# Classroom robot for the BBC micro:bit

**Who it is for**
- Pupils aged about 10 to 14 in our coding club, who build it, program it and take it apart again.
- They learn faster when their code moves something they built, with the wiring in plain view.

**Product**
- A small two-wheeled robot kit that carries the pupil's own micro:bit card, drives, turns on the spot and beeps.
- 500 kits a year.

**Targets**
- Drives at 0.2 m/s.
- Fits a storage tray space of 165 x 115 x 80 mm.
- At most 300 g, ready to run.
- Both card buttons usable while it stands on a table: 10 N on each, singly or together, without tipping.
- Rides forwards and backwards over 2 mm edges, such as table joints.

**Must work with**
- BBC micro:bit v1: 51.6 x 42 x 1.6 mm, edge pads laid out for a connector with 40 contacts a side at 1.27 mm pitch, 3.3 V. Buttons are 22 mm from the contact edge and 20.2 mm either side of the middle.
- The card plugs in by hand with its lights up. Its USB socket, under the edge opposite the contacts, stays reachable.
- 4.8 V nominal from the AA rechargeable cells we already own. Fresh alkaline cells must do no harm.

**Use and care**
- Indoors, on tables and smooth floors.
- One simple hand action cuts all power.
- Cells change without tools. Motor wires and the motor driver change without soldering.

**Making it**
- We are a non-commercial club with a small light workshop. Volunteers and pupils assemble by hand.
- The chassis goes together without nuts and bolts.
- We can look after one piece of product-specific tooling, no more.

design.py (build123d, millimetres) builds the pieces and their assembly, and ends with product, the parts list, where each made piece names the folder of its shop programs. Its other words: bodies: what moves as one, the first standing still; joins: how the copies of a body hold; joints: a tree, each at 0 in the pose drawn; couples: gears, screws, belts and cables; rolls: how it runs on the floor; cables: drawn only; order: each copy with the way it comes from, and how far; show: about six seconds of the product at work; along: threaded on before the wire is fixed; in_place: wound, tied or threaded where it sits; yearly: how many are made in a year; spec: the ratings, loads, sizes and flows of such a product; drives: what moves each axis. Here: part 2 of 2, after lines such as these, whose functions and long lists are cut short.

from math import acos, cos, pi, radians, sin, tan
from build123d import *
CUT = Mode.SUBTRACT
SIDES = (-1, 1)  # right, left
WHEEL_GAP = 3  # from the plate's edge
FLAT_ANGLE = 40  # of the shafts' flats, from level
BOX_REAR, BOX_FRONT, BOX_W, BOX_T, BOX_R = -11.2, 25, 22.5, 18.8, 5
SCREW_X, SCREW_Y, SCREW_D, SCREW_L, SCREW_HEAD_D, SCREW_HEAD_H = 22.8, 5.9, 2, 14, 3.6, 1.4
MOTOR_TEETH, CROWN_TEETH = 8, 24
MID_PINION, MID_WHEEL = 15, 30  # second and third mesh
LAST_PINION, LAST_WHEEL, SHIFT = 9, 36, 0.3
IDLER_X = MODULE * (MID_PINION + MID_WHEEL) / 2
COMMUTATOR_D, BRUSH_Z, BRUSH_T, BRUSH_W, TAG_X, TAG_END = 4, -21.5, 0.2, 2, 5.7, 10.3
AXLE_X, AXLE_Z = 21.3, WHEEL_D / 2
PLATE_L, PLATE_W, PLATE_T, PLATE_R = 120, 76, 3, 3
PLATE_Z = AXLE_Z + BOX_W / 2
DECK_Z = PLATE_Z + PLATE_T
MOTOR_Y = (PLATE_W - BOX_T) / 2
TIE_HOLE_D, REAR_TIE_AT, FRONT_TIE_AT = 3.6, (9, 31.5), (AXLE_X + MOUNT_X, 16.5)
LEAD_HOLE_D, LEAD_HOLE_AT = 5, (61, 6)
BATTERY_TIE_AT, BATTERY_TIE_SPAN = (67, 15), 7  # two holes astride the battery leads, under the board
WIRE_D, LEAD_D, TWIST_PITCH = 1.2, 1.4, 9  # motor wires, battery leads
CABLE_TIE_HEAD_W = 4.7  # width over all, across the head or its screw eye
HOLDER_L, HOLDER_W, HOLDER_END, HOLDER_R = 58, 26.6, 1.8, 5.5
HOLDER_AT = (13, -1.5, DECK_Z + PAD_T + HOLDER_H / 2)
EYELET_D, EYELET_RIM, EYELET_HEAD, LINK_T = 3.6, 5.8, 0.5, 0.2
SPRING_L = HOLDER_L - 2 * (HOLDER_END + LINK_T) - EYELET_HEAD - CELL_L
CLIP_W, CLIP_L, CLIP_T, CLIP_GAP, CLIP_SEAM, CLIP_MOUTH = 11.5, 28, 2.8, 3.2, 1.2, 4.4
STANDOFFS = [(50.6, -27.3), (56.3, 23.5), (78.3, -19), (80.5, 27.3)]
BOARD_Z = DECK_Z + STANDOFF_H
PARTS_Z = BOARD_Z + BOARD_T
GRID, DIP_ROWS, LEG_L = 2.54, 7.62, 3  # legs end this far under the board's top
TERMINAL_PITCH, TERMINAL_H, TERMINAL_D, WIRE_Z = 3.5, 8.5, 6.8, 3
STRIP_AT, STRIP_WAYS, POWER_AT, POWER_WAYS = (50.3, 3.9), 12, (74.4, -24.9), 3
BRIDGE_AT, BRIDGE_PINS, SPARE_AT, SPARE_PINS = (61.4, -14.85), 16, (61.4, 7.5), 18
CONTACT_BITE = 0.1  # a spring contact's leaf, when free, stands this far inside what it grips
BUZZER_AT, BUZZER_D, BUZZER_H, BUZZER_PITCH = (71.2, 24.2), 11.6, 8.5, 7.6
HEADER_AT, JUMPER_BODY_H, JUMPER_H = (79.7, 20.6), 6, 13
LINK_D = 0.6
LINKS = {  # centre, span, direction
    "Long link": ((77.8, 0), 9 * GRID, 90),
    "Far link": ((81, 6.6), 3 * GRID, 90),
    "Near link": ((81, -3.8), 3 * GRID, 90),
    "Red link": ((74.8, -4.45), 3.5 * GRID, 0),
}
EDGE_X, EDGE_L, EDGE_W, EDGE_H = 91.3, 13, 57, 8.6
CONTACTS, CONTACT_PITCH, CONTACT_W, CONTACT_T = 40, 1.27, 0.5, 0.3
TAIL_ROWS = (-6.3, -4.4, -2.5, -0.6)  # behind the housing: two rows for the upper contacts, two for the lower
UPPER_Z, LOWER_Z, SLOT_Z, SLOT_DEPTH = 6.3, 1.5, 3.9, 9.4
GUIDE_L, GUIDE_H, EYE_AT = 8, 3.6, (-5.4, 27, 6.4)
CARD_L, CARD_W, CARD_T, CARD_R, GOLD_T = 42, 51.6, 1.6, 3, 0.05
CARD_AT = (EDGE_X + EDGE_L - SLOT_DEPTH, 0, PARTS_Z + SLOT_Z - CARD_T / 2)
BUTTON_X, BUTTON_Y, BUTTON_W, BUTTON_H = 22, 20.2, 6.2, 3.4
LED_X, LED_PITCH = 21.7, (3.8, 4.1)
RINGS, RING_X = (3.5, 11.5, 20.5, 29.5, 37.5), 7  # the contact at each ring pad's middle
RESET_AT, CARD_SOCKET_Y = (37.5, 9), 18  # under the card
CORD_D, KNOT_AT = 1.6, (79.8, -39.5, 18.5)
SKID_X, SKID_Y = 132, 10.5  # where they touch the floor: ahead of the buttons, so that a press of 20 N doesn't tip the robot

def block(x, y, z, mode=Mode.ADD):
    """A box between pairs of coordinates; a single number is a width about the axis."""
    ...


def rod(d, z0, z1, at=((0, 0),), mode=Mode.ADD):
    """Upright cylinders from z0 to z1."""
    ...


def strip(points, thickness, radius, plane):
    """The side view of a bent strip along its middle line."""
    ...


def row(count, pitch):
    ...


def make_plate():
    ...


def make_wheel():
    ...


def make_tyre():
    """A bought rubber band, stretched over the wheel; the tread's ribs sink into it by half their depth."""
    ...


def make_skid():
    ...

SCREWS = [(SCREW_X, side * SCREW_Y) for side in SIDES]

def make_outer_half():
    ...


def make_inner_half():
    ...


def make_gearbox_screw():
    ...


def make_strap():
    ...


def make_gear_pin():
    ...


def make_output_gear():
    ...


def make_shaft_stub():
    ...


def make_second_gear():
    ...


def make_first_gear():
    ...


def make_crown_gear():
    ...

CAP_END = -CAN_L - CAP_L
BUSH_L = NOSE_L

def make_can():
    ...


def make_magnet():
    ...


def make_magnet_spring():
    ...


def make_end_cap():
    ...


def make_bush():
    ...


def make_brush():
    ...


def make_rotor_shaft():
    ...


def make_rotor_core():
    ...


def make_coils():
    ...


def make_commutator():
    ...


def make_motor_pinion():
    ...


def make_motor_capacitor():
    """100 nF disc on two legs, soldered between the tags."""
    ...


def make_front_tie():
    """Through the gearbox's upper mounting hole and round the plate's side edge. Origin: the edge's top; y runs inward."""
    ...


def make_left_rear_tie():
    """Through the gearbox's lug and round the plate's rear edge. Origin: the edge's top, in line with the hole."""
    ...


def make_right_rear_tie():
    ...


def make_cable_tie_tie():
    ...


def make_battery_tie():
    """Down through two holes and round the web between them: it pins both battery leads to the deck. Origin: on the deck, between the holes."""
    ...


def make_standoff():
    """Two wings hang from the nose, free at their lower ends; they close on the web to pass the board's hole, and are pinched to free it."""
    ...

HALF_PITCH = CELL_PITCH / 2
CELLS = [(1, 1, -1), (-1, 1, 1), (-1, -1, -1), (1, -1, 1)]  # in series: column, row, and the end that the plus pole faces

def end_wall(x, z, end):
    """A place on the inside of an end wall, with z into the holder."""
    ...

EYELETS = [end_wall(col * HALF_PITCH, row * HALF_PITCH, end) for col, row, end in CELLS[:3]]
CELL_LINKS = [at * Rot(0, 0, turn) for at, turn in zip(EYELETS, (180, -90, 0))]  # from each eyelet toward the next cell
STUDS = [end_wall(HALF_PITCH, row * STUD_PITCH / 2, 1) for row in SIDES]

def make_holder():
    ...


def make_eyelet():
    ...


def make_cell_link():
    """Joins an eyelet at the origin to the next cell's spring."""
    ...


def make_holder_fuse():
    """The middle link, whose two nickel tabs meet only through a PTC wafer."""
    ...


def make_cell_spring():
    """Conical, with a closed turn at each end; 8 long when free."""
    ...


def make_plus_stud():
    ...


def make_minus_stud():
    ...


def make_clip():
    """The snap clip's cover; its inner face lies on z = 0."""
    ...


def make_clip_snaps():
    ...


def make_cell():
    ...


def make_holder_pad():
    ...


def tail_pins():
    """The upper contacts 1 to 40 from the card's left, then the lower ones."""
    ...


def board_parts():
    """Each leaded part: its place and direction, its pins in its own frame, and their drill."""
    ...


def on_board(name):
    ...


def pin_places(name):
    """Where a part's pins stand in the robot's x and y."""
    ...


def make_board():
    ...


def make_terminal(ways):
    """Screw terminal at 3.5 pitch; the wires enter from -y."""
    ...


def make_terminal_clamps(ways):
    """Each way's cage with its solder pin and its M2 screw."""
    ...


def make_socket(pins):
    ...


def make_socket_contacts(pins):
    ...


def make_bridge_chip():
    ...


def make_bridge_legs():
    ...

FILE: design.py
def make_buzzer():
    with BuildPart() as buzzer:
        rod(BUZZER_D, 0, BUZZER_H)
        fillet(buzzer.edges().sort_by(Axis.Z)[-1], 0.5)
        rod(2, BUZZER_H - 2.5, BUZZER_H, mode=CUT)
        rod(0.6, -LEG_L, 0, board_parts()["Buzzer"][2])
    return buzzer.part


def make_header():
    with BuildPart() as header:
        block(2 * GRID - 0.1, GRID - 0.1, (0, GRID))
        chamfer(header.edges().filter_by(Axis.Z), 0.3)
        with GridLocations(GRID, 1, 2, 1):
            block(0.64, 0.64, (0, GRID), CUT)
    return header.part


def make_header_pin():
    with BuildPart() as pin:
        block(0.64, 0.64, (-LEG_L, GRID + JUMPER_BODY_H - 0.5))
    return pin.part


def make_jumper():
    with BuildPart() as jumper:
        block(2 * GRID - 0.1, GRID - 0.1, (0, JUMPER_BODY_H))
        block(2 * GRID - 0.3, 0.9, (JUMPER_BODY_H, JUMPER_H))
        with Locations(*[(0, 0, JUMPER_H - 0.3 - k * 1.1) for k in range(4)]):
            block(2 * GRID - 0.3, 1.5, 0.6)  # finger ribs
        block(1.4, GRID, (JUMPER_BODY_H, JUMPER_BODY_H + 2.2), CUT)  # test window
        with GridLocations(GRID, 1, 2, 1):
            block(0.6, 0.64, (0, JUMPER_BODY_H - 0.3), CUT)
    return jumper.part


def make_regulator():
    """TO-92 with its legs spread to the grid."""
    with BuildPart() as regulator:
        with BuildSketch(Plane.XY.offset(3)):
            Circle(2.4)
            with Locations((0, -1.4)):
                Rectangle(5, 5, align=(Align.CENTER, Align.MAX), mode=CUT)
        extrude(amount=4.8)
        rod(0.6, -LEG_L, 2.5, board_parts()["Regulator"][2])
        rod(0.6, 2.5, 3)
        for side in SIDES:
            block((side * 1, side * (GRID + 0.3)), 0.6, (2.5, 3))
    return regulator.part


def make_link(name, height=LINK_D / 2 + 0.05):
    half = LINKS[name][1] / 2
    with BuildPart() as link:
        with BuildLine(Plane.XZ):
            FilletPolyline((-half, -LEG_L), (-half, height), (half, height), (half, -LEG_L), radius=0.4)
        with BuildSketch(Plane.XY.offset(-LEG_L)):
            with Locations((-half, 0)):
                Circle(LINK_D / 2)
        sweep()
    return link.part


def make_red_link():
    half, height = LINKS["Red link"][1] / 2, 1.3
    with BuildPart() as link:
        add(make_link("Red link", height))
        with Locations(Plane.YZ):
            rod(1.1, 0.5 - half, half - 0.5, [(0, height)])  # insulation, where it crosses the long link
    return link.part


def make_edge_connector():
    """Origin: the foot of the housing's rear face."""
    cheek = (CONTACTS * CONTACT_PITCH / 2 + 0.2, EDGE_W / 2)
    with BuildPart() as housing:
        block((0, EDGE_L), EDGE_W, (0, EDGE_H))
        chamfer(housing.edges().group_by(Axis.Z)[-1], 0.2)
        block((EDGE_L - SLOT_DEPTH, EDGE_L), CARD_W + 0.3, (SLOT_Z - CARD_T / 2 - 0.1, SLOT_Z + CARD_T / 2 + 0.1), CUT)
        with BuildSketch(Plane.XZ):  # lead-in for the card
            Polygon((EDGE_L - 1.6, SLOT_Z), (EDGE_L, SLOT_Z - 1.6), (EDGE_L, SLOT_Z + 1.6), align=None)
        extrude(amount=CARD_W / 2 + 0.15, both=True, mode=CUT)
        block((-1, 0), 2 * cheek[0], (UPPER_Z + 0.4, EDGE_H - 1))  # ledge over the upper tails
        with Locations(Plane.XZ):
            for side in SIDES:
                rod(1, side * (EDGE_W / 2 - 0.15), side * EDGE_W, [(5.2, 2), (5.2, 6)], CUT)  # gate marks
        block((-GUIDE_L, (TAIL_ROWS[1] + TAIL_ROWS[2]) / 2), EDGE_W, (0, GUIDE_H))  # tail guide
        for side in SIDES:
            ys = (side * cheek[0], side * cheek[1])
            block((-GUIDE_L, 0), ys, (0, GUIDE_H))
            block((TAIL_ROWS[2], 0), ys, (0, UPPER_Z + 0.5))
            block((EYE_AT[0] - 0.6, EYE_AT[0] + 0.6), ys, (0, EDGE_H - 0.7))
        with Locations(Plane.YZ.offset(EYE_AT[0])):
            rod(CORD_D + 0.3, -1, 1, [(side * EYE_AT[1], EYE_AT[2]) for side in SIDES], CUT)
        with GridLocations(1, CONTACT_PITCH, 1, CONTACTS):  # a cavity for each pair of contacts
            block((EDGE_L - SLOT_DEPTH, EDGE_L - 1.8), CONTACT_W + 0.1, (LOWER_Z - CONTACT_T / 2, UPPER_Z + CONTACT_T / 2), CUT)
            for z in (LOWER_Z, UPPER_Z):
                block((0, EDGE_L - SLOT_DEPTH), CONTACT_W + 0.1, (z - CONTACT_T / 2, z + CONTACT_T / 2), CUT)
        with Locations(*tail_pins()[:CONTACTS]):
            block(CONTACT_T + 0.2, CONTACT_W + 0.2, (0, GUIDE_H), CUT)
    return housing.part


def make_edge_contacts():
    """Opposed leaves that grip the card, with their tails bent down to the board."""
    pins = tail_pins()
    with BuildPart() as contacts:
        for x, z, way in zip(TAIL_ROWS, (UPPER_Z, UPPER_Z, LOWER_Z, LOWER_Z), (1, 1, -1, -1)):
            bow = SLOT_Z + way * (CARD_T / 2 + CONTACT_T / 2 - CONTACT_BITE)
            side = strip([(x, -LEG_L), (x, z), (4, z), (6.5, bow), (8, bow), (10.5, z - way * 0.3)], CONTACT_T, 0.9, Plane.XZ)
            leaf = extrude(side, amount=CONTACT_W / 2, both=True, mode=Mode.PRIVATE)
            with Locations(*[(0, y) for tail, y in pins if tail == x]):
                add(leaf)
    return contacts.part


# ================================================================ micro:bit (bought)
# Its own frame: the finger edge on x = 0, the underside on z = 0.
CARD_TOP = CARD_T - GOLD_T
RING_YS = [((CONTACTS + 1) / 2 - k) * CONTACT_PITCH for k in RINGS]
BUTTONS = [(BUTTON_X, side * BUTTON_Y) for side in SIDES]


def make_card():
    with BuildPart() as card:
        with BuildSketch() as outline:
            Rectangle(CARD_L, CARD_W, align=(Align.MIN, Align.CENTER))
            fillet(outline.vertices().group_by(Axis.X)[-1], CARD_R)
            fillet(outline.vertices().group_by(Axis.X)[0], 0.5)
        extrude(amount=CARD_TOP)
        rod(4, 0, CARD_T, [(RING_X, y) for y in RING_YS], CUT)
        for x, y, size in ((27, 13, 6), (27, -14, 5), (15, 19, 2), (19, 19, 2)):  # processor, USB chip, accelerometer, compass
            with Locations((x, y)):
                block(size, size, (-0.9, 0))
    return card.part


def make_card_pads():
    with BuildPart() as pads:
        with BuildSketch(Plane.XY.offset(CARD_TOP)):
            with Locations(*[(0.3, y) for y in row(CONTACTS, CONTACT_PITCH) if min(abs(y - ring) for ring in RING_YS) > 2 * CONTACT_PITCH]):
                Rectangle(RING_X - 2.5, 0.9, align=(Align.MIN, Align.CENTER))
            with Locations(*[(RING_X, y) for y in RING_YS]):
                Rectangle(RING_X - 0.3, 4 * CONTACT_PITCH - 0.4, align=(Align.MAX, Align.CENTER))
                Circle(2.7)
                Circle(2, mode=CUT)
        extrude(amount=GOLD_T)
    return pads.part


def make_card_leds():
    with BuildPart() as leds:
        with Locations((LED_X, 0, CARD_TOP)):
            with GridLocations(*LED_PITCH, 5, 5):
                block(1.6, 0.8, (0, 0.6))
    return leds.part


def make_button():
    with BuildPart() as button:
        with BuildSketch():
            RectangleRounded(BUTTON_W, BUTTON_W, 0.4)
        extrude(amount=BUTTON_H)
        with GridLocations(4.4, 4.4, 2, 2):
            rod(1, BUTTON_H, BUTTON_H + 0.4)  # staked posts
        with GridLocations(BUTTON_W + 0.8, 4.5, 2, 2):
            block(1.2, 0.7, (0, 0.9))  # solder feet
        rod(3.6, BUTTON_H - 1, BUTTON_H, mode=CUT)
        rod(4.4, BUTTON_H - 1, BUTTON_H - 0.4, mode=CUT)
    return button.part


def make_button_cap():
    with BuildPart() as cap:
        rod(3.5, BUTTON_H - 1, BUTTON_H + 1)
        fillet(cap.edges().sort_by(Axis.Z)[-1], 0.3)
        rod(4.3, BUTTON_H - 1, BUTTON_H - 0.4)  # collar, captive under the cover
    return cap.part


def make_reset_switch():
    with BuildPart() as switch:
        block(BUTTON_W, BUTTON_W, (-BUTTON_H, 0))
        fillet(switch.edges().filter_by(Axis.Z), 0.4)
        rod(3.5, -BUTTON_H - 1, -BUTTON_H)
    return switch.part


def make_usb_socket():
    """Micro-B, under the card's front edge."""
    with BuildPart() as socket:
        with BuildSketch(Plane.YZ.offset(CARD_L)):
            with Locations((0, -1.25)):
                RectangleRounded(7.5, 2.5, 0.7)
        extrude(amount=-5.5)
        block((CARD_L - 3.5, CARD_L), 6.9, (-2.15, -0.35), CUT)
    return socket.part


def make_battery_socket():
    """JST PH, 2 ways, under the card's front edge."""
    with BuildPart() as socket:
        block((CARD_L - 7.5, CARD_L - 1.5), 7.9, (-4.8, 0))
        block((CARD_L - 6.3, CARD_L), 5.9, (-4.1, -0.7), CUT)
    return socket.part


def make_knot():
    """An overhand knot in the cord's two ends."""
    with BuildPart() as knot:
        with BuildLine() as path:
            Spline((0.6, 0, 3.2), (0.2, 0, 0), (0.8, 0, -3), (1.8, 0, -5.5))
        with BuildSketch(Plane(path.line @ 0, z_dir=path.line % 0)):
            Circle(CORD_D * 0.75)
        sweep()
        for z in (1.2, -0.2, -1.6):
            with Locations(Location((0.2, 0, z), (12, 15, 0))):
                Torus(CORD_D, CORD_D / 2)
        with Locations(Location((-2.2, 0.4, 2), (80, 0, 0))):
            Torus(CORD_D, CORD_D * 0.45)
    return knot.part


# ================================================================ places
UNITS = [Location((AXLE_X, side * MOTOR_Y, AXLE_Z), (-90 * side, 0, 0)) for side in SIDES]
MOTORS = [unit * Plane((BOX_FRONT, 0, 0), x_dir=(0, -1, 0), z_dir=(-1, 0, 0)).location for unit in UNITS]
HOLDER = Pos(*HOLDER_AT)
CLIP = HOLDER * Location((HALF_PITCH, HOLDER_L / 2 + CLIP_GAP, 0), (-90, 0, 0))
CARD = Pos(*CARD_AT)

if __name__ == "__main__":
    wheel, outer_half, inner_half, screw, strap = make_wheel(), make_outer_half(), make_inner_half(), make_gearbox_screw(), make_strap()
    pin, output, stub, second, first, crown = make_gear_pin(), make_output_gear(), make_shaft_stub(), make_second_gear(), make_first_gear(), make_crown_gear()
    can, magnet, magnet_spring, cap, bush, brush = make_can(), make_magnet(), make_magnet_spring(), make_end_cap(), make_bush(), make_brush()
    shaft, core, coils, commutator, pinion = make_rotor_shaft(), make_rotor_core(), make_coils(), make_commutator(), make_motor_pinion()
    capacitor, front_tie, standoff, short_link, header_pin = make_motor_capacitor(), make_front_tie(), make_standoff(), make_link("Far link"), make_header_pin()
    cell, spring, eyelet, cell_link, button, button_cap = make_cell(), make_cell_spring(), make_eyelet(), make_cell_link(), make_button(), make_button_cap()
    lead_tie, skid, tyre = make_cable_tie_tie(), make_skid(), make_tyre()
    minus_ends = [HOLDER * end_wall(col * HALF_PITCH, r * HALF_PITCH, -end) * Pos(0, 0, LINK_T) for col, r, end in CELLS]
    assembly = Compound(children=[
        Pos(0, 0, PLATE_Z) * make_plate(),  # Plate-1
        *[Location((SKID_X, side * SKID_Y + PLATE_T / 2, 0), (90, 0, 0)) * skid for side in SIDES],  # Skid
        *[unit * Location((0, 0, BOX_T / 2 + WHEEL_GAP), (0, 0, FLAT_ANGLE)) * wheel for unit in UNITS],  # Wheel
        *[unit * Pos(0, 0, BOX_T / 2 + WHEEL_GAP) * tyre for unit in UNITS],  # Tyre
        *[unit * outer_half for unit in UNITS],  # Gearbox outer half
        *[unit * Rot(180, 0, 0) * inner_half for unit in UNITS],  # Gearbox inner half
        *[unit * Pos(*at, BOX_T / 2 - SCREW_HEAD_H) * screw for unit in UNITS for at in SCREWS],  # Gearbox screw
        *[unit * strap for unit in UNITS],  # Motor strap
        *[unit * pin for unit in UNITS],  # Axle pin
        *[unit * Pos(IDLER_X, 0, 0) * pin for unit in UNITS],  # Idler pin
        *[unit * output for unit in UNITS],  # Output gear
        *[unit * stub for unit in UNITS],  # Shaft stub
        *[unit * Pos(IDLER_X, 0, 0) * second for unit in UNITS],  # Second gear
        *[unit * first for unit in UNITS],  # First gear
        *[unit * Pos(IDLER_X, 0, 0) * crown for unit in UNITS],  # Crown gear
        *[motor * can for motor in MOTORS],  # Motor can
        *[motor * Rot(0, 0, turn) * magnet for motor in MOTORS for turn in (0, 180)],  # Motor magnet
        *[motor * magnet_spring for motor in MOTORS],  # Magnet spring
        *[motor * cap for motor in MOTORS],  # Motor end cap
        *[motor * Pos(0, 0, z) * bush for motor in MOTORS for z in (0, CAP_END + 1.2 - BUSH_L)],  # Motor bush
        *[motor * Location((0, 0, BRUSH_Z), (0, turn, 0)) * brush for motor in MOTORS for turn in (0, 180)],  # Motor brush
        *[motor * shaft for motor in MOTORS],  # Rotor shaft
        *[motor * core for motor in MOTORS],  # Rotor core
        *[motor * coils for motor in MOTORS],  # Rotor coils
        *[motor * commutator for motor in MOTORS],  # Commutator
        *[motor * pinion for motor in MOTORS],  # Motor pinion
        *[motor * Pos(0, -TAG_END - (BRUSH_T + LINK_D) / 2, BRUSH_Z) * capacitor for motor in MOTORS],  # Motor capacitor
        *[Location((FRONT_TIE_AT[0], side * PLATE_W / 2, DECK_Z), (0, 0, 90 + 90 * side)) * front_tie for side in SIDES],  # Front tie
        Pos(0, -REAR_TIE_AT[1], DECK_Z) * make_right_rear_tie(),  # Right rear tie-1
        Pos(0, REAR_TIE_AT[1], DECK_Z) * make_left_rear_tie(),  # Left rear tie-1
        *[Location((LEAD_HOLE_AT[0], side * LEAD_HOLE_AT[1], PLATE_Z - CABLE_TIE_HEAD_W / 2), (90 * side, 0, 0)) * lead_tie for side in SIDES],  # Lead tie
        Pos(*BATTERY_TIE_AT, DECK_Z) * make_battery_tie(),  # Battery tie-1
        Pos(*HOLDER_AT[:2], DECK_Z) * make_holder_pad(),  # Holder pad-1
        HOLDER * make_holder(),  # Battery holder-1
        *[HOLDER * at * eyelet for at in EYELETS],  # Holder eyelet
        *[HOLDER * at * cell_link for at in CELL_LINKS[::2]],  # Holder link
        HOLDER * CELL_LINKS[1] * make_holder_fuse(),  # Holder fuse-1
        *[at * spring for at in minus_ends],  # Holder spring
        HOLDER * STUDS[0] * make_plus_stud(),  # Plus stud-1
        HOLDER * STUDS[1] * make_minus_stud(),  # Minus stud-1
        *[at * Pos(0, 0, SPRING_L) * cell for at in minus_ends],  # Cell
        CLIP * make_clip(),  # Battery clip-1
        CLIP * make_clip_snaps(),  # Clip snaps-1
        *[Pos(*at, DECK_Z) * standoff for at in STANDOFFS],  # Standoff
        Pos(0, 0, BOARD_Z) * make_board(),  # Driver board-1
        on_board("Motor terminal") * make_terminal(STRIP_WAYS),  # Motor terminal-1
        on_board("Motor terminal") * make_terminal_clamps(STRIP_WAYS),  # Motor terminal clamps-1
        on_board("Power terminal") * make_terminal(POWER_WAYS),  # Power terminal-1
        on_board("Power terminal") * make_terminal_clamps(POWER_WAYS),  # Power terminal clamps-1
        on_board("Bridge socket") * make_socket(BRIDGE_PINS),  # Bridge socket-1
        on_board("Bridge socket") * make_socket_contacts(BRIDGE_PINS),  # Bridge socket contacts-1
        on_board("Bridge socket") * make_bridge_chip(),  # Bridge chip-1
        on_board("Bridge socket") * make_bridge_legs(),  # Bridge chip legs-1
        on_board("Spare socket") * make_socket(SPARE_PINS),  # Spare socket-1
        on_board("Spare socket") * make_socket_contacts(SPARE_PINS),  # Spare socket contacts-1
        on_board("Buzzer") * make_buzzer(),  # Buzzer-1
        on_board("Header") * make_header(),  # Header-1
        *[on_board("Header") * Pos(x, 0, 0) * header_pin for x in row(2, GRID)],  # Header pin
        on_board("Header") * Pos(0, 0, GRID) * make_jumper(),  # Jumper-1
        on_board("Regulator") * make_regulator(),  # Regulator-1
        on_board("Long link") * make_link("Long link"),  # Long link-1
        *[on_board(name) * short_link for name in ("Far link", "Near link")],  # Short link
        on_board("Red link") * make_red_link(),  # Red link-1
        on_board("Edge connector") * make_edge_connector(),  # Edge connector-1
        on_board("Edge connector") * make_edge_contacts(),  # Edge contacts-1
        CARD * make_card(),  # Card-1
        CARD * make_card_pads(),  # Card pads-1
        CARD * make_card_leds(),  # Card LEDs-1
        *[CARD * Pos(*at, CARD_TOP) * button for at in BUTTONS],  # Card button
        *[CARD * Pos(*at, CARD_TOP) * button_cap for at in BUTTONS],  # Card button cap
        CARD * make_usb_socket(),  # Card USB socket-1
        CARD * Pos(*RESET_AT, 0) * make_reset_switch(),  # Card reset switch-1
        CARD * Pos(0, CARD_SOCKET_Y, 0) * make_battery_socket(),  # Card battery socket-1
        Pos(*KNOT_AT) * make_knot(),  # Cord knot-1
    ])


# ================================================================ wiring
def heading(points, k):
    return (points[min(k + 1, len(points) - 1)] - points[max(k - 1, 0)]).normalized()


def cable(d, finish, points):
    points = [Vector(p) for p in points]
    return {"d": d, "finish": finish, "through": [["chassis", [round(v, 2) for v in p], [round(v, 3) for v in heading(points, k)]] for k, p in enumerate(points)]}


def twisted(route, start):
    """One wire of a twisted pair that follows the route; start is its angle at the first point."""
    line = Edge.make_spline([Vector(p) for p in route])
    steps, across, points = round(4 * line.length / TWIST_PITCH), Vector(0, 1, 0), []
    for k in range(steps + 1):
        along = line % (k / steps)
        across = (across - along * across.dot(along)).normalized()
        a = radians(start + 90 * k)
        points.append(line @ (k / steps) + (across * cos(a) + along.cross(across) * sin(a)) * WIRE_D * 0.55)
    return points


def motor_lead(unit, tag, colour, way, loop):
    """From a motor's tag, twisted up through the plate and back to the holder, then forward into its terminal."""
    side, (x, y) = SIDES[unit], pin_places("Motor terminal")[way]
    start = (MOTORS[unit] * Pos(tag * TAG_X, 1 - TAG_END, BRUSH_Z)).position
    hole = (LEAD_HOLE_AT[0], side * LEAD_HOLE_AT[1])
    rise = [(hole[0] + 0.5, hole[1] + side * 0.5, PLATE_Z - 6.5), (*hole, PLATE_Z - 3.5), (*hole, PLATE_Z), (hole[0] - 0.7, hole[1] - 0.7, DECK_Z)]
    high = (start.Z - AXLE_Z) / TAG_X  # 1 from the upper tag, -1 from the lower
    sag = [(start.X - 0.5, side * 15, AXLE_Z + 4.6 * high), (start.X - 2.5, side * 11, AXLE_Z + 2 * high), (hole[0] + 2, hole[1] + side * 2, AXLE_Z + 1.5 + 0.9 * high)]
    pair = twisted(rise + PAIR_ROUTES[unit], 90 - 90 * tag)
    return cable(WIRE_D, colour, [start, *sag, *pair, *loop, (x - 7, y, PARTS_Z + WIRE_Z), (x, y, PARTS_Z + WIRE_Z)])


def battery_lead(colour, way, route):
    x, y = pin_places("Power terminal")[way]
    return cable(LEAD_D, colour, [*route, (x - 1.4, y - 6.9, PARTS_Z + WIRE_Z - 0.5), (x, y - 3.2, PARTS_Z + WIRE_Z), (x, y, PARTS_Z + WIRE_Z)])


def under_tie(side):
    """A battery lead's run along the deck, through the tie."""
    return [(BATTERY_TIE_AT[0] + side * (LEAD_D / 2 + 0.05), BATTERY_TIE_AT[1] + y, DECK_Z + LEAD_D / 2) for y in (3, 0, -3)]


PAIR_ROUTES = [[(57.5, -10.5, 37), (52, -19, 37.8), (46, -23.8, 37.8), (39, -24, 37.3), (33, -22.5, 37.5)],
               [(57, 2, 37), (52, -3.5, 36.5), (47, -7.8, 36), (42, -9.5, 36), (38, -9.2, 36.5)]]
RED_ROUTE = [(19.8, 32.1, 59), (19.8, 32.1, 64.5), (22, 32.9, 67.6), (26, 33.2, 68.7), (35, 33.5, 67.8), (42.5, 33.5, 65.5), (50, 33, 61), (56, 32.8, 54.5), (60.5, 33, 47),
             (63, 31.8, 40.5), (65.3, 25.5, 36.2), *under_tie(-1), (66.2, 0, 35), (64.5, -10, 35.2), (59.5, -18.5, 37.2), (56.2, -23.2, 38.2), (56.4, -26.8, 38.7), (59.8, -29.4, 39.1),
             (65, -32, 41.3), (69.5, -33.5, 43.8), (73.3, -33.6, 45.9)]
BLACK_ROUTE = [(21.4, 32.1, 59), (21.4, 32.1, 65), (24.4, 31.6, 68), (29.5, 31.8, 69.3), (35.5, 32, 69), (42.5, 32, 66.8), (51, 32, 62), (58.5, 32.3, 54), (63, 32.8, 46),
               (65, 31.5, 40.2), (67, 25.3, 36.1), *under_tie(1), (67.7, 0, 35), (66, -10.5, 35.2), (60.8, -19.2, 37.9), (57.6, -23.3, 39.2), (57.6, -26.2, 39.9), (60.4, -28.6, 40.5),
               (65, -31.9, 42.9), (69.5, -33.2, 45.7)]
CORD_EYE = (EDGE_X + EYE_AT[0], -EYE_AT[1], PARTS_Z + EYE_AT[2])
CORD_ROUTE = [(80.2, -39.5, 21), (80.8, -39.5, 27.5), (80.3, -39, 34.5), (79, -34.5, 41.5), (79.6, -30.5, 47), (82, -27.6, 50.5), CORD_EYE,
              (87.8, -29, 50), (87.3, -31.5, 45.5), (86.2, -35, 40.5), (85, -39, 34.5), (84, -39.5, 28), (80.8, -39.5, 21)]

# ================================================================ product
GEAR_MOTOR = "TT gear motor, 1:48 gearbox, 3-6 V, 200 rpm, shaft on both sides"
HOLDER_UNIT = "battery holder 4 x AA, 2 x 2, with snap terminals and resettable fuse, 1.75 A hold"
CLIP_UNIT = "PP3 battery snap clip with 200 mm leads"
BRIDGE_UNIT = "MX1919 dual MOSFET H-bridge motor driver, DIP-16, 2 to 9.6 V, 1.5 A a channel"
EDGE_UNIT = "micro:bit edge connector, 2 x 40, 1.27 mm, right angle"
CARD_UNIT = "BBC micro:bit v1 controller board, 3.3 V"
TIE = {"bought": "cable tie 2.5 x 100, nylon, 80 N", "material": "pa66", "finish": "#ece6dc plastic", "grams": 0.3, "flexible": True}
BLACK, YELLOW, WHITE = "#151315 plastic", "#e6d545 plastic", "#f1eee8 plastic"
WHEEL_NAMES = ("right", "left")
TRAIN = {  # the bodies of one drive, from the wheel back to the motor
    "wheel": ["Wheel", "Tyre", "Output gear", "Axle pin", "Shaft stub"],
    "second gear": ["Second gear"],
    "first gear": ["First gear"],
    "crown gear": ["Crown gear"],
    "rotor": ["Rotor shaft", "Rotor core", "Rotor coils", "Commutator", "Motor pinion"],
}
GEAR_MOTOR_PARTS = {  # material, finish, grams, count in one unit
    "Gearbox outer half": ("abs", YELLOW, 2.9, 1),
    "Gearbox inner half": ("abs", YELLOW, 3, 1),
    "Gearbox screw": ("steel", "zinc steel", 0.4, 2),
    "Motor strap": ("pc", "clear", 0.4, 1),
    "Axle pin": ("steel", "steel", 0.4, 1),
    "Idler pin": ("steel", "steel", 0.4, 1),
    "Output gear": ("acetal", WHITE, 1.1, 1),
    "Shaft stub": ("acetal", WHITE, 0.4, 1),
    "Second gear": ("acetal", WHITE, 0.4, 1),
    "First gear": ("acetal", WHITE, 0.6, 1),
    "Crown gear": ("acetal", WHITE, 0.5, 1),
    "Motor can": ("steel", "zinc steel", 5.2, 1),
    "Motor magnet": ("ferrite", "dark grey paint", 2.3, 2),
    "Magnet spring": ("spring steel", "steel", 0.1, 1),
    "Motor end cap": ("pa66", BLACK, 1, 1),
    "Motor bush": ("sintered bronze", "bronze", 0.1, 2),
    "Motor brush": ("phosphor bronze", "copper", 0.05, 2),
    "Rotor shaft": ("steel", "steel", 0.9, 1),
    "Rotor core": ("electrical steel", "steel", 4.2, 1),
    "Rotor coils": ("copper", "copper", 1.5, 1),
    "Commutator": ("copper", "copper", 0.3, 1),
    "Motor pinion": ("acetal", WHITE, 0.06, 1),
}


def bought(name, material, finish, grams, **more):
    return {"bought": name, "material": material, "finish": finish, "grams": grams, **more}


def copies(name, count):
    return [f"{name}-{k + 1}" for k in range(count)]


def gear_motor_copies(unit):
    return [f"{name}-{unit * count + k + 1}" for name, (*_, count) in GEAR_MOTOR_PARTS.items() for k in range(count)]


def drive_joints(unit):
    name, y = WHEEL_NAMES[unit], SIDES[unit] * MOTOR_Y
    axes = {"wheel": (0, [0, 1, 0]), "second gear": (IDLER_X, [0, 1, 0]), "first gear": (0, [0, 1, 0]), "crown gear": (IDLER_X, [0, 1, 0]), "rotor": (BOX_FRONT, [1, 0, 0])}
    return [{"name": f"{name} {body}", "type": "hinge", "on": "chassis", "moves": f"{name} {body}", "at": [AXLE_X + x, y, AXLE_Z], "axis": axis} for body, (x, axis) in axes.items()]


def drive_couples(unit):
    name, n = WHEEL_NAMES[unit], unit + 1
    meshes = [("second gear", "wheel", -LAST_WHEEL / LAST_PINION, "Second gear", "Output gear"),
              ("first gear", "second gear", -MID_WHEEL / MID_PINION, "First gear", "Second gear"),
              ("crown gear", "first gear", -MID_WHEEL / MID_PINION, "Crown gear", "First gear"),
              ("rotor", "crown gear", SIDES[unit] * CROWN_TEETH / MOTOR_TEETH, "Motor pinion", "Crown gear")]
    return [{"follows": f"{name} {a}", "drive": f"{name} {b}", "ratio": ratio, "between": [f"{p}-{n}", f"{q}-{n}"]} for a, b, ratio, p, q in meshes]


UP, DOWN = [0, 0, 1], [0, 0, -1]
SOLDERED = [["Long link-1"], copies("Short link", 2), ["Red link-1"], ["Bridge socket contacts-1", "Bridge socket-1"], ["Spare socket contacts-1", "Spare socket-1"],
            ["Regulator-1"], [*copies("Header pin", 2), "Header-1"], ["Buzzer-1"], ["Motor terminal clamps-1", "Motor terminal-1"], ["Power terminal clamps-1", "Power terminal-1"],
            ["Edge contacts-1", "Edge connector-1"]]
HOLDER_COPIES = ["Battery holder-1", "Plus stud-1", "Minus stud-1", *copies("Holder eyelet", 3), *copies("Holder link", 2), "Holder fuse-1", *copies("Holder spring", 4)]
CARD_COPIES = ["Card-1", "Card pads-1", "Card LEDs-1", "Card USB socket-1", "Card reset switch-1", "Card battery socket-1", *copies("Card button", 2), *copies("Card button cap", 2)]

product = {
    "name": "Micro:bit robot",
    "yearly": 500,
    "pieces": {
        "Plate": {"folder": "plate", "material": "plywood", "finish": "maple"},
        "Wheel": {"folder": "wheel", "material": "PP", "finish": "#c0122f plastic"},
        "Tyre": bought("flat EPDM rubber band 50 x 8 x 1.5", "rubber", BLACK, 1.4, flexible=True),
        "Skid": {"folder": "skid", "material": "plywood", "finish": "maple"},
        "Driver board": {"folder": "driver_board", "material": "FR4", "finish": "#c9a83c plastic"},
        **{name: bought(GEAR_MOTOR, *data[:3]) for name, data in GEAR_MOTOR_PARTS.items()},
        "Motor capacitor": bought("ceramic disc capacitor 100 nF 50 V", "ceramic", "#c77a34 plastic", 0.1),
        "Front tie": TIE,
        "Right rear tie": TIE,
        "Left rear tie": TIE,
        "Lead tie": TIE,
        "Battery tie": TIE,
        "Holder pad": bought("double-sided acrylic foam mounting tape 54 x 15 x 1", "foam", BLACK, 0.6),
        "Battery holder": bought(HOLDER_UNIT, "abs", BLACK, 9, flexible=True),  # only its lips give
        "Holder eyelet": bought(HOLDER_UNIT, "brass", "nickel", 0.2),
        "Holder link": bought(HOLDER_UNIT, "steel", "nickel", 0.15),
        "Holder fuse": bought(HOLDER_UNIT, "steel", "nickel", 0.25),
        "Holder spring": bought(HOLDER_UNIT, "spring steel", "nickel", 0.15, flexible=True),
        "Plus stud": bought(HOLDER_UNIT, "brass", "nickel", 0.4),
        "Minus stud": bought(HOLDER_UNIT, "brass", "nickel", 0.5),
        "Cell": bought("NiMH cell AA 1.2 V 2000 mAh", "steel", "#3fa81e plastic", 27),
        "Battery clip": bought(CLIP_UNIT, "pvc", BLACK, 1.2),
        "Clip snaps": bought(CLIP_UNIT, "brass", "nickel", 0.7),
        "Standoff": bought("self-adhesive PCB standoff 9 mm, nylon, for a 3.2 hole", "pa66", "#ece6dc plastic", 0.55),
        "Motor terminal": bought("screw terminal, 12 poles, pcb 3.5 mm, 6 A", "pa66", BLACK, 1.9),
        "Motor terminal clamps": bought("screw terminal, 12 poles, pcb 3.5 mm, 6 A", "brass, tinned", "tin", 3.6),
        "Power terminal": bought("screw terminal, 3 poles, pcb 3.5 mm, 6 A", "pa66", BLACK, 0.5),
        "Power terminal clamps": bought("screw terminal, 3 poles, pcb 3.5 mm, 6 A", "brass, tinned", "tin", 0.9),
        "Bridge socket": bought("DIP-16 socket", "pbt", BLACK, 0.6),
        "Bridge socket contacts": bought("DIP-16 socket", "phosphor bronze", "tin", 0.4, flexible=True),
        "Spare socket": bought("DIP-18 socket", "pbt", BLACK, 0.7),
        "Spare socket contacts": bought("DIP-18 socket", "phosphor bronze", "tin", 0.4, flexible=True),
        "Bridge chip": bought(BRIDGE_UNIT, "epoxy", "#2a262a plastic", 0.9),
        "Bridge chip legs": bought(BRIDGE_UNIT, "copper", "tin", 0.2),
        "Buzzer": bought("piezo buzzer 12 x 8.5, 3 V", "pbt", BLACK, 1.8),
        "Header": bought("header 1 x 2, 2.54 mm", "pbt", BLACK, 0.05),
        "Header pin": bought("header 1 x 2, 2.54 mm", "brass", "tin", 0.04),
        "Jumper": bought("jumper 2.54 mm with handle, 3 A", "pbt", "#1c1b26 plastic", 0.2),
        "Regulator": bought("MCP1702-3302E regulator 3.3 V 250 mA, input to 13.2 V, TO-92", "epoxy", "#2a262a plastic", 0.2),
        "Long link": bought("wire link 0.6 x 22.9, tinned copper", "copper", "tin", 0.07),
        "Short link": bought("wire link 0.6 x 7.6, tinned copper", "copper", "tin", 0.03),
        "Red link": bought("wire link 0.6 x 8.9, insulated", "copper", "#e0523c plastic", 0.04),
        "Edge connector": bought(EDGE_UNIT, "pbt", "#221f24 plastic", 8.5),
        "Edge contacts": bought(EDGE_UNIT, "phosphor bronze", "tin", 2.3, flexible=True),
        "Card": bought(CARD_UNIT, "FR4", "#2a272c plastic", 6.5),
        "Card pads": bought(CARD_UNIT, "copper", "gold", 0.1),
        "Card LEDs": bought(CARD_UNIT, "epoxy", WHITE, 0.05),
        "Card button": bought(CARD_UNIT, "steel", "#8a6a66 plastic", 0.25),
        "Card button cap": bought(CARD_UNIT, "pa66", BLACK, 0.03),
        "Card USB socket": bought(CARD_UNIT, "steel", "nickel", 0.25),
        "Card reset switch": bought(CARD_UNIT, "steel", "nickel", 0.25),
        "Card battery socket": bought(CARD_UNIT, "pa66", WHITE, 0.2),
        "Cord knot": bought("knot of braided cord 1.6 mm", "fabric", "#f4f0ec plastic", 0.1),
    },
    "bodies": {"chassis": ["Plate-1"], **{f"{name} {body}": [f"{piece}-{unit + 1}" for piece in pieces] for unit, name in enumerate(WHEEL_NAMES) for body, pieces in TRAIN.items()}},
    "joins": [
        *[[skid, "Plate-1", "glue"] for skid in copies("Skid", 2)],  # two tenons each, with their shoulders under the plate
        ["Battery tie-1", "Plate-1", "tie"],
        *[[f"Wheel-{n}", f"Output gear-{n}", "press"] for n in (1, 2)],
        *[[f"Tyre-{n}", f"Wheel-{n}", "press"] for n in (1, 2)],  # held by its own stretch
        *[[tie, held, "tie"] for n, rear in ((1, "Right rear tie-1"), (2, "Left rear tie-1")) for tie in (f"Front tie-{n}", rear) for held in ("Plate-1", f"Gearbox outer half-{n}")],
        *[[f"Motor capacitor-{(k + 1) // 2}", f"Motor brush-{k}", "solder"] for k in range(1, 5)],
        ["Holder pad-1", "Plate-1", "glue"],
        ["Battery holder-1", "Holder pad-1", "glue"],  # cells are changed in place; the lower front one swings out at its left end
        *[[spring, cup, "crimp"] for spring, cup in zip(copies("Holder spring", 4), ["Minus stud-1", "Holder link-1", "Holder fuse-1", "Holder link-2"])],
        *[[cell, "Battery holder-1", "snap"] for cell in copies("Cell", 4)],
        *[["Clip snaps-1", stud, "clamp"] for stud in ("Plus stud-1", "Minus stud-1")],
        *[join for standoff in copies("Standoff", 4) for join in ([standoff, "Plate-1", "glue"], ["Driver board-1", standoff, "snap"])],
        *[[part[0], "Driver board-1", "solder"] for part in SOLDERED],
        *[[part, "Driver board-1", "solder"] for part in ("Short link-2", "Header pin-2")],
        ["Bridge chip legs-1", "Bridge socket contacts-1", "clamp"],
        *[["Jumper-1", pin, "press"] for pin in copies("Header pin", 2)],  # a spring contact that pulls off by hand
        ["Card-1", "Edge contacts-1", "clamp"],
        ["Card pads-1", "Card-1", "glue"],
        *[[part, "Card-1", "solder"] for part in ("Card LEDs-1", "Card USB socket-1", "Card reset switch-1", "Card battery socket-1", *copies("Card button", 2))],
    ],
    "joints": drive_joints(0) + drive_joints(1),
    "couples": drive_couples(0) + drive_couples(1),
    # Each motor is 6 ohm (1 A and 0.08 N m stalled at 6 V, 0.16 A free), behind 0.4 ohm of bridge and 0.65 ohm of cells, fuses and leads that both share.
    # At 4.8 V it gets 4.5 V running free (140 rpm) and 3.7 V stalled (0.62 A, 0.044 N m); on spent cells, 4.4 V, still 125 rpm and 0.039 N m.
    # The card's PWM holds it to 100 rpm (0.2 m/s), and matches the two wheels with what is left.
    "drives": [{"joint": f"{name} wheel", "by": [f"Motor can-{unit + 1}", f"Rotor core-{unit + 1}"], "rated": 0.015, "peak": 0.037, "speed": 600} for unit, name in enumerate(WHEEL_NAMES)],
    "rolls": {"along": [1, 0, 0], "wheels": [[f"{name} wheel", f"Tyre-{unit + 1}"] for unit, name in enumerate(WHEEL_NAMES)]},

    # Rails
    #   VBAT 4.8 V, 0.35 A running, 1.3 A with both motors stalled (4 V at the bridge): four NiMH cells, with a 1.75 A PTC between the second
    #     and third that guards clip and leads > red and black leads, 26 AWG, tied to the deck > power terminal > 0.75 A PTC, which passes starts
    #     and opens on a lasting overload > P-channel FET against reversed cells > jumper, 3 A: the on-off switch and the stop.
    #   +3V3, 250 mA: MCP1702 on VBAT, which also bears alkaline cells > the bridge's logic (1.8 to 5 V), and > Schottky diode, against the card's USB supply > edge connector, 3.1 V
    #     > micro:bit with its LEDs, buttons, accelerometer and compass.
    # Loads
    #   Right motor, 0.62 A stalled: card P2, P15 > MX1919 channel 1 (1.5 A) > motor terminal 1, 2 > yellow and blue pair, 28 AWG.
    #   Left motor, 0.62 A stalled: card P13, P14 > MX1919 channel 2 (1.5 A) > motor terminal 3, 4 > cream and green pair, 28 AWG.
    #     With both wheels held the bridge loses 0.3 W and warms by 25 K; the hardest winding sold (2.7 ohm) would take 1.1 A a channel.
    #   Buzzer, 5 mA: card P0 > buzzer > series resistor.
    #   There is no brake or encoder. Pulling the jumper cuts drives and card; pull-downs keep both motors off while the card is out.
    # The fixed motor leads bend to two diameters' radius at the tightest, twist included.
    "cables": [
        battery_lead("#a3182b plastic", 2, RED_ROUTE),
        battery_lead(BLACK, 1, BLACK_ROUTE),
        motor_lead(0, 1, "#e8d24a plastic", 0, [(31, -19.5, 39.3), (32.5, -16, 45), (37.5, -15.4, 45.8)]),
        motor_lead(0, -1, "#2f62a0 plastic", 1, [(29.2, -19.5, 40.3), (31.2, -13.5, 45), (36.5, -12, 47.8)]),
        motor_lead(1, 1, "#efe4b0 plastic", 2, [(33.1, -9.4, 36.1), (31.6, -9.9, 40.1), (34.8, -9.3, 44.4), (38.6, -8.4, 47.8)]),
        motor_lead(1, -1, "#4c8a2a plastic", 3, [(35.5, -6.5, 39.5), (34.7, -5.3, 42.5), (35.6, -5.1, 45.4), (38.7, -5, 47.7)]),
        cable(CORD_D, "#f4f0ec plastic", CORD_ROUTE),
    ],
    # Leads are soldered to the motors before the ties go on, and screwed into the terminals once the board is down; the steps leave them out
    "order": [
        {"put": ["Plate-1"]},
        {"put": copies("Skid", 2), "from": DOWN, "travel": 20},
        *[step for unit, name in enumerate(WHEEL_NAMES) for step in (
            {"group": f"{name} drive", "steps": [{"put": gear_motor_copies(unit)}, {"put": [f"Motor capacitor-{unit + 1}"], "from": [0, -SIDES[unit], 0], "travel": 5}]},
            {"put": [f"@{name} drive"], "from": DOWN, "travel": 30},
            {"put": [f"Front tie-{unit + 1}", f"{name.capitalize()} rear tie-1"], "in_place": "tied"},
            {"put": [f"Lead tie-{unit + 1}"], "in_place": "tied"},
            {"put": [f"Wheel-{unit + 1}"], "from": [0, SIDES[unit], 0], "travel": 15},
            {"put": [f"Tyre-{unit + 1}"], "from": [0, SIDES[unit], 0], "travel": 15})],
        {"group": "battery", "steps": [
            {"put": HOLDER_COPIES},
            *[{"put": [f"Cell-{k + 1}"], "from": [col, 0, 0], "travel": 20} for k, (col, _, _) in enumerate(CELLS)],
            {"put": ["Battery clip-1", "Clip snaps-1"], "from": [0, 1, 0], "travel": 10}]},
        {"put": ["Holder pad-1"], "from": UP, "travel": 10},
        {"put": ["@battery"], "from": UP, "travel": 40},
        {"put": ["Battery tie-1"], "in_place": "tied"},
        {"group": "board", "steps": [
            {"put": ["Driver board-1"]},
            *[{"put": part, "from": UP, "travel": 15} for part in SOLDERED],
            {"put": ["Bridge chip-1", "Bridge chip legs-1"], "from": UP, "travel": 15},
            {"put": ["Jumper-1"], "from": UP, "travel": 15},
            {"put": copies("Standoff", 4), "from": DOWN, "travel": 15}]},  # their feet square to the board's edges
        {"put": ["@board"], "from": UP, "travel": 20},  # its notches go over the skids' posts before the feet touch
        {"put": CARD_COPIES, "from": [1, 0, 0], "travel": 20},
        {"put": ["Cord knot-1"], "in_place": "tied"},
    ],
    "show": [{"light": True, "seconds": 0.5}, {"move": {"roll": 200}, "seconds": 2}, {"move": {"roll": -60}, "seconds": 2.3}, {"move": {"roll": 0}, "seconds": 1.2}],
    "spec": {"grams": 260, "volts": 4.8, "size": [146, 102, 67],
             "loads": [{"on": cap, "newtons": 10, "way": DOWN} for cap in copies("Card button cap", 2)]},  # a firm press
}
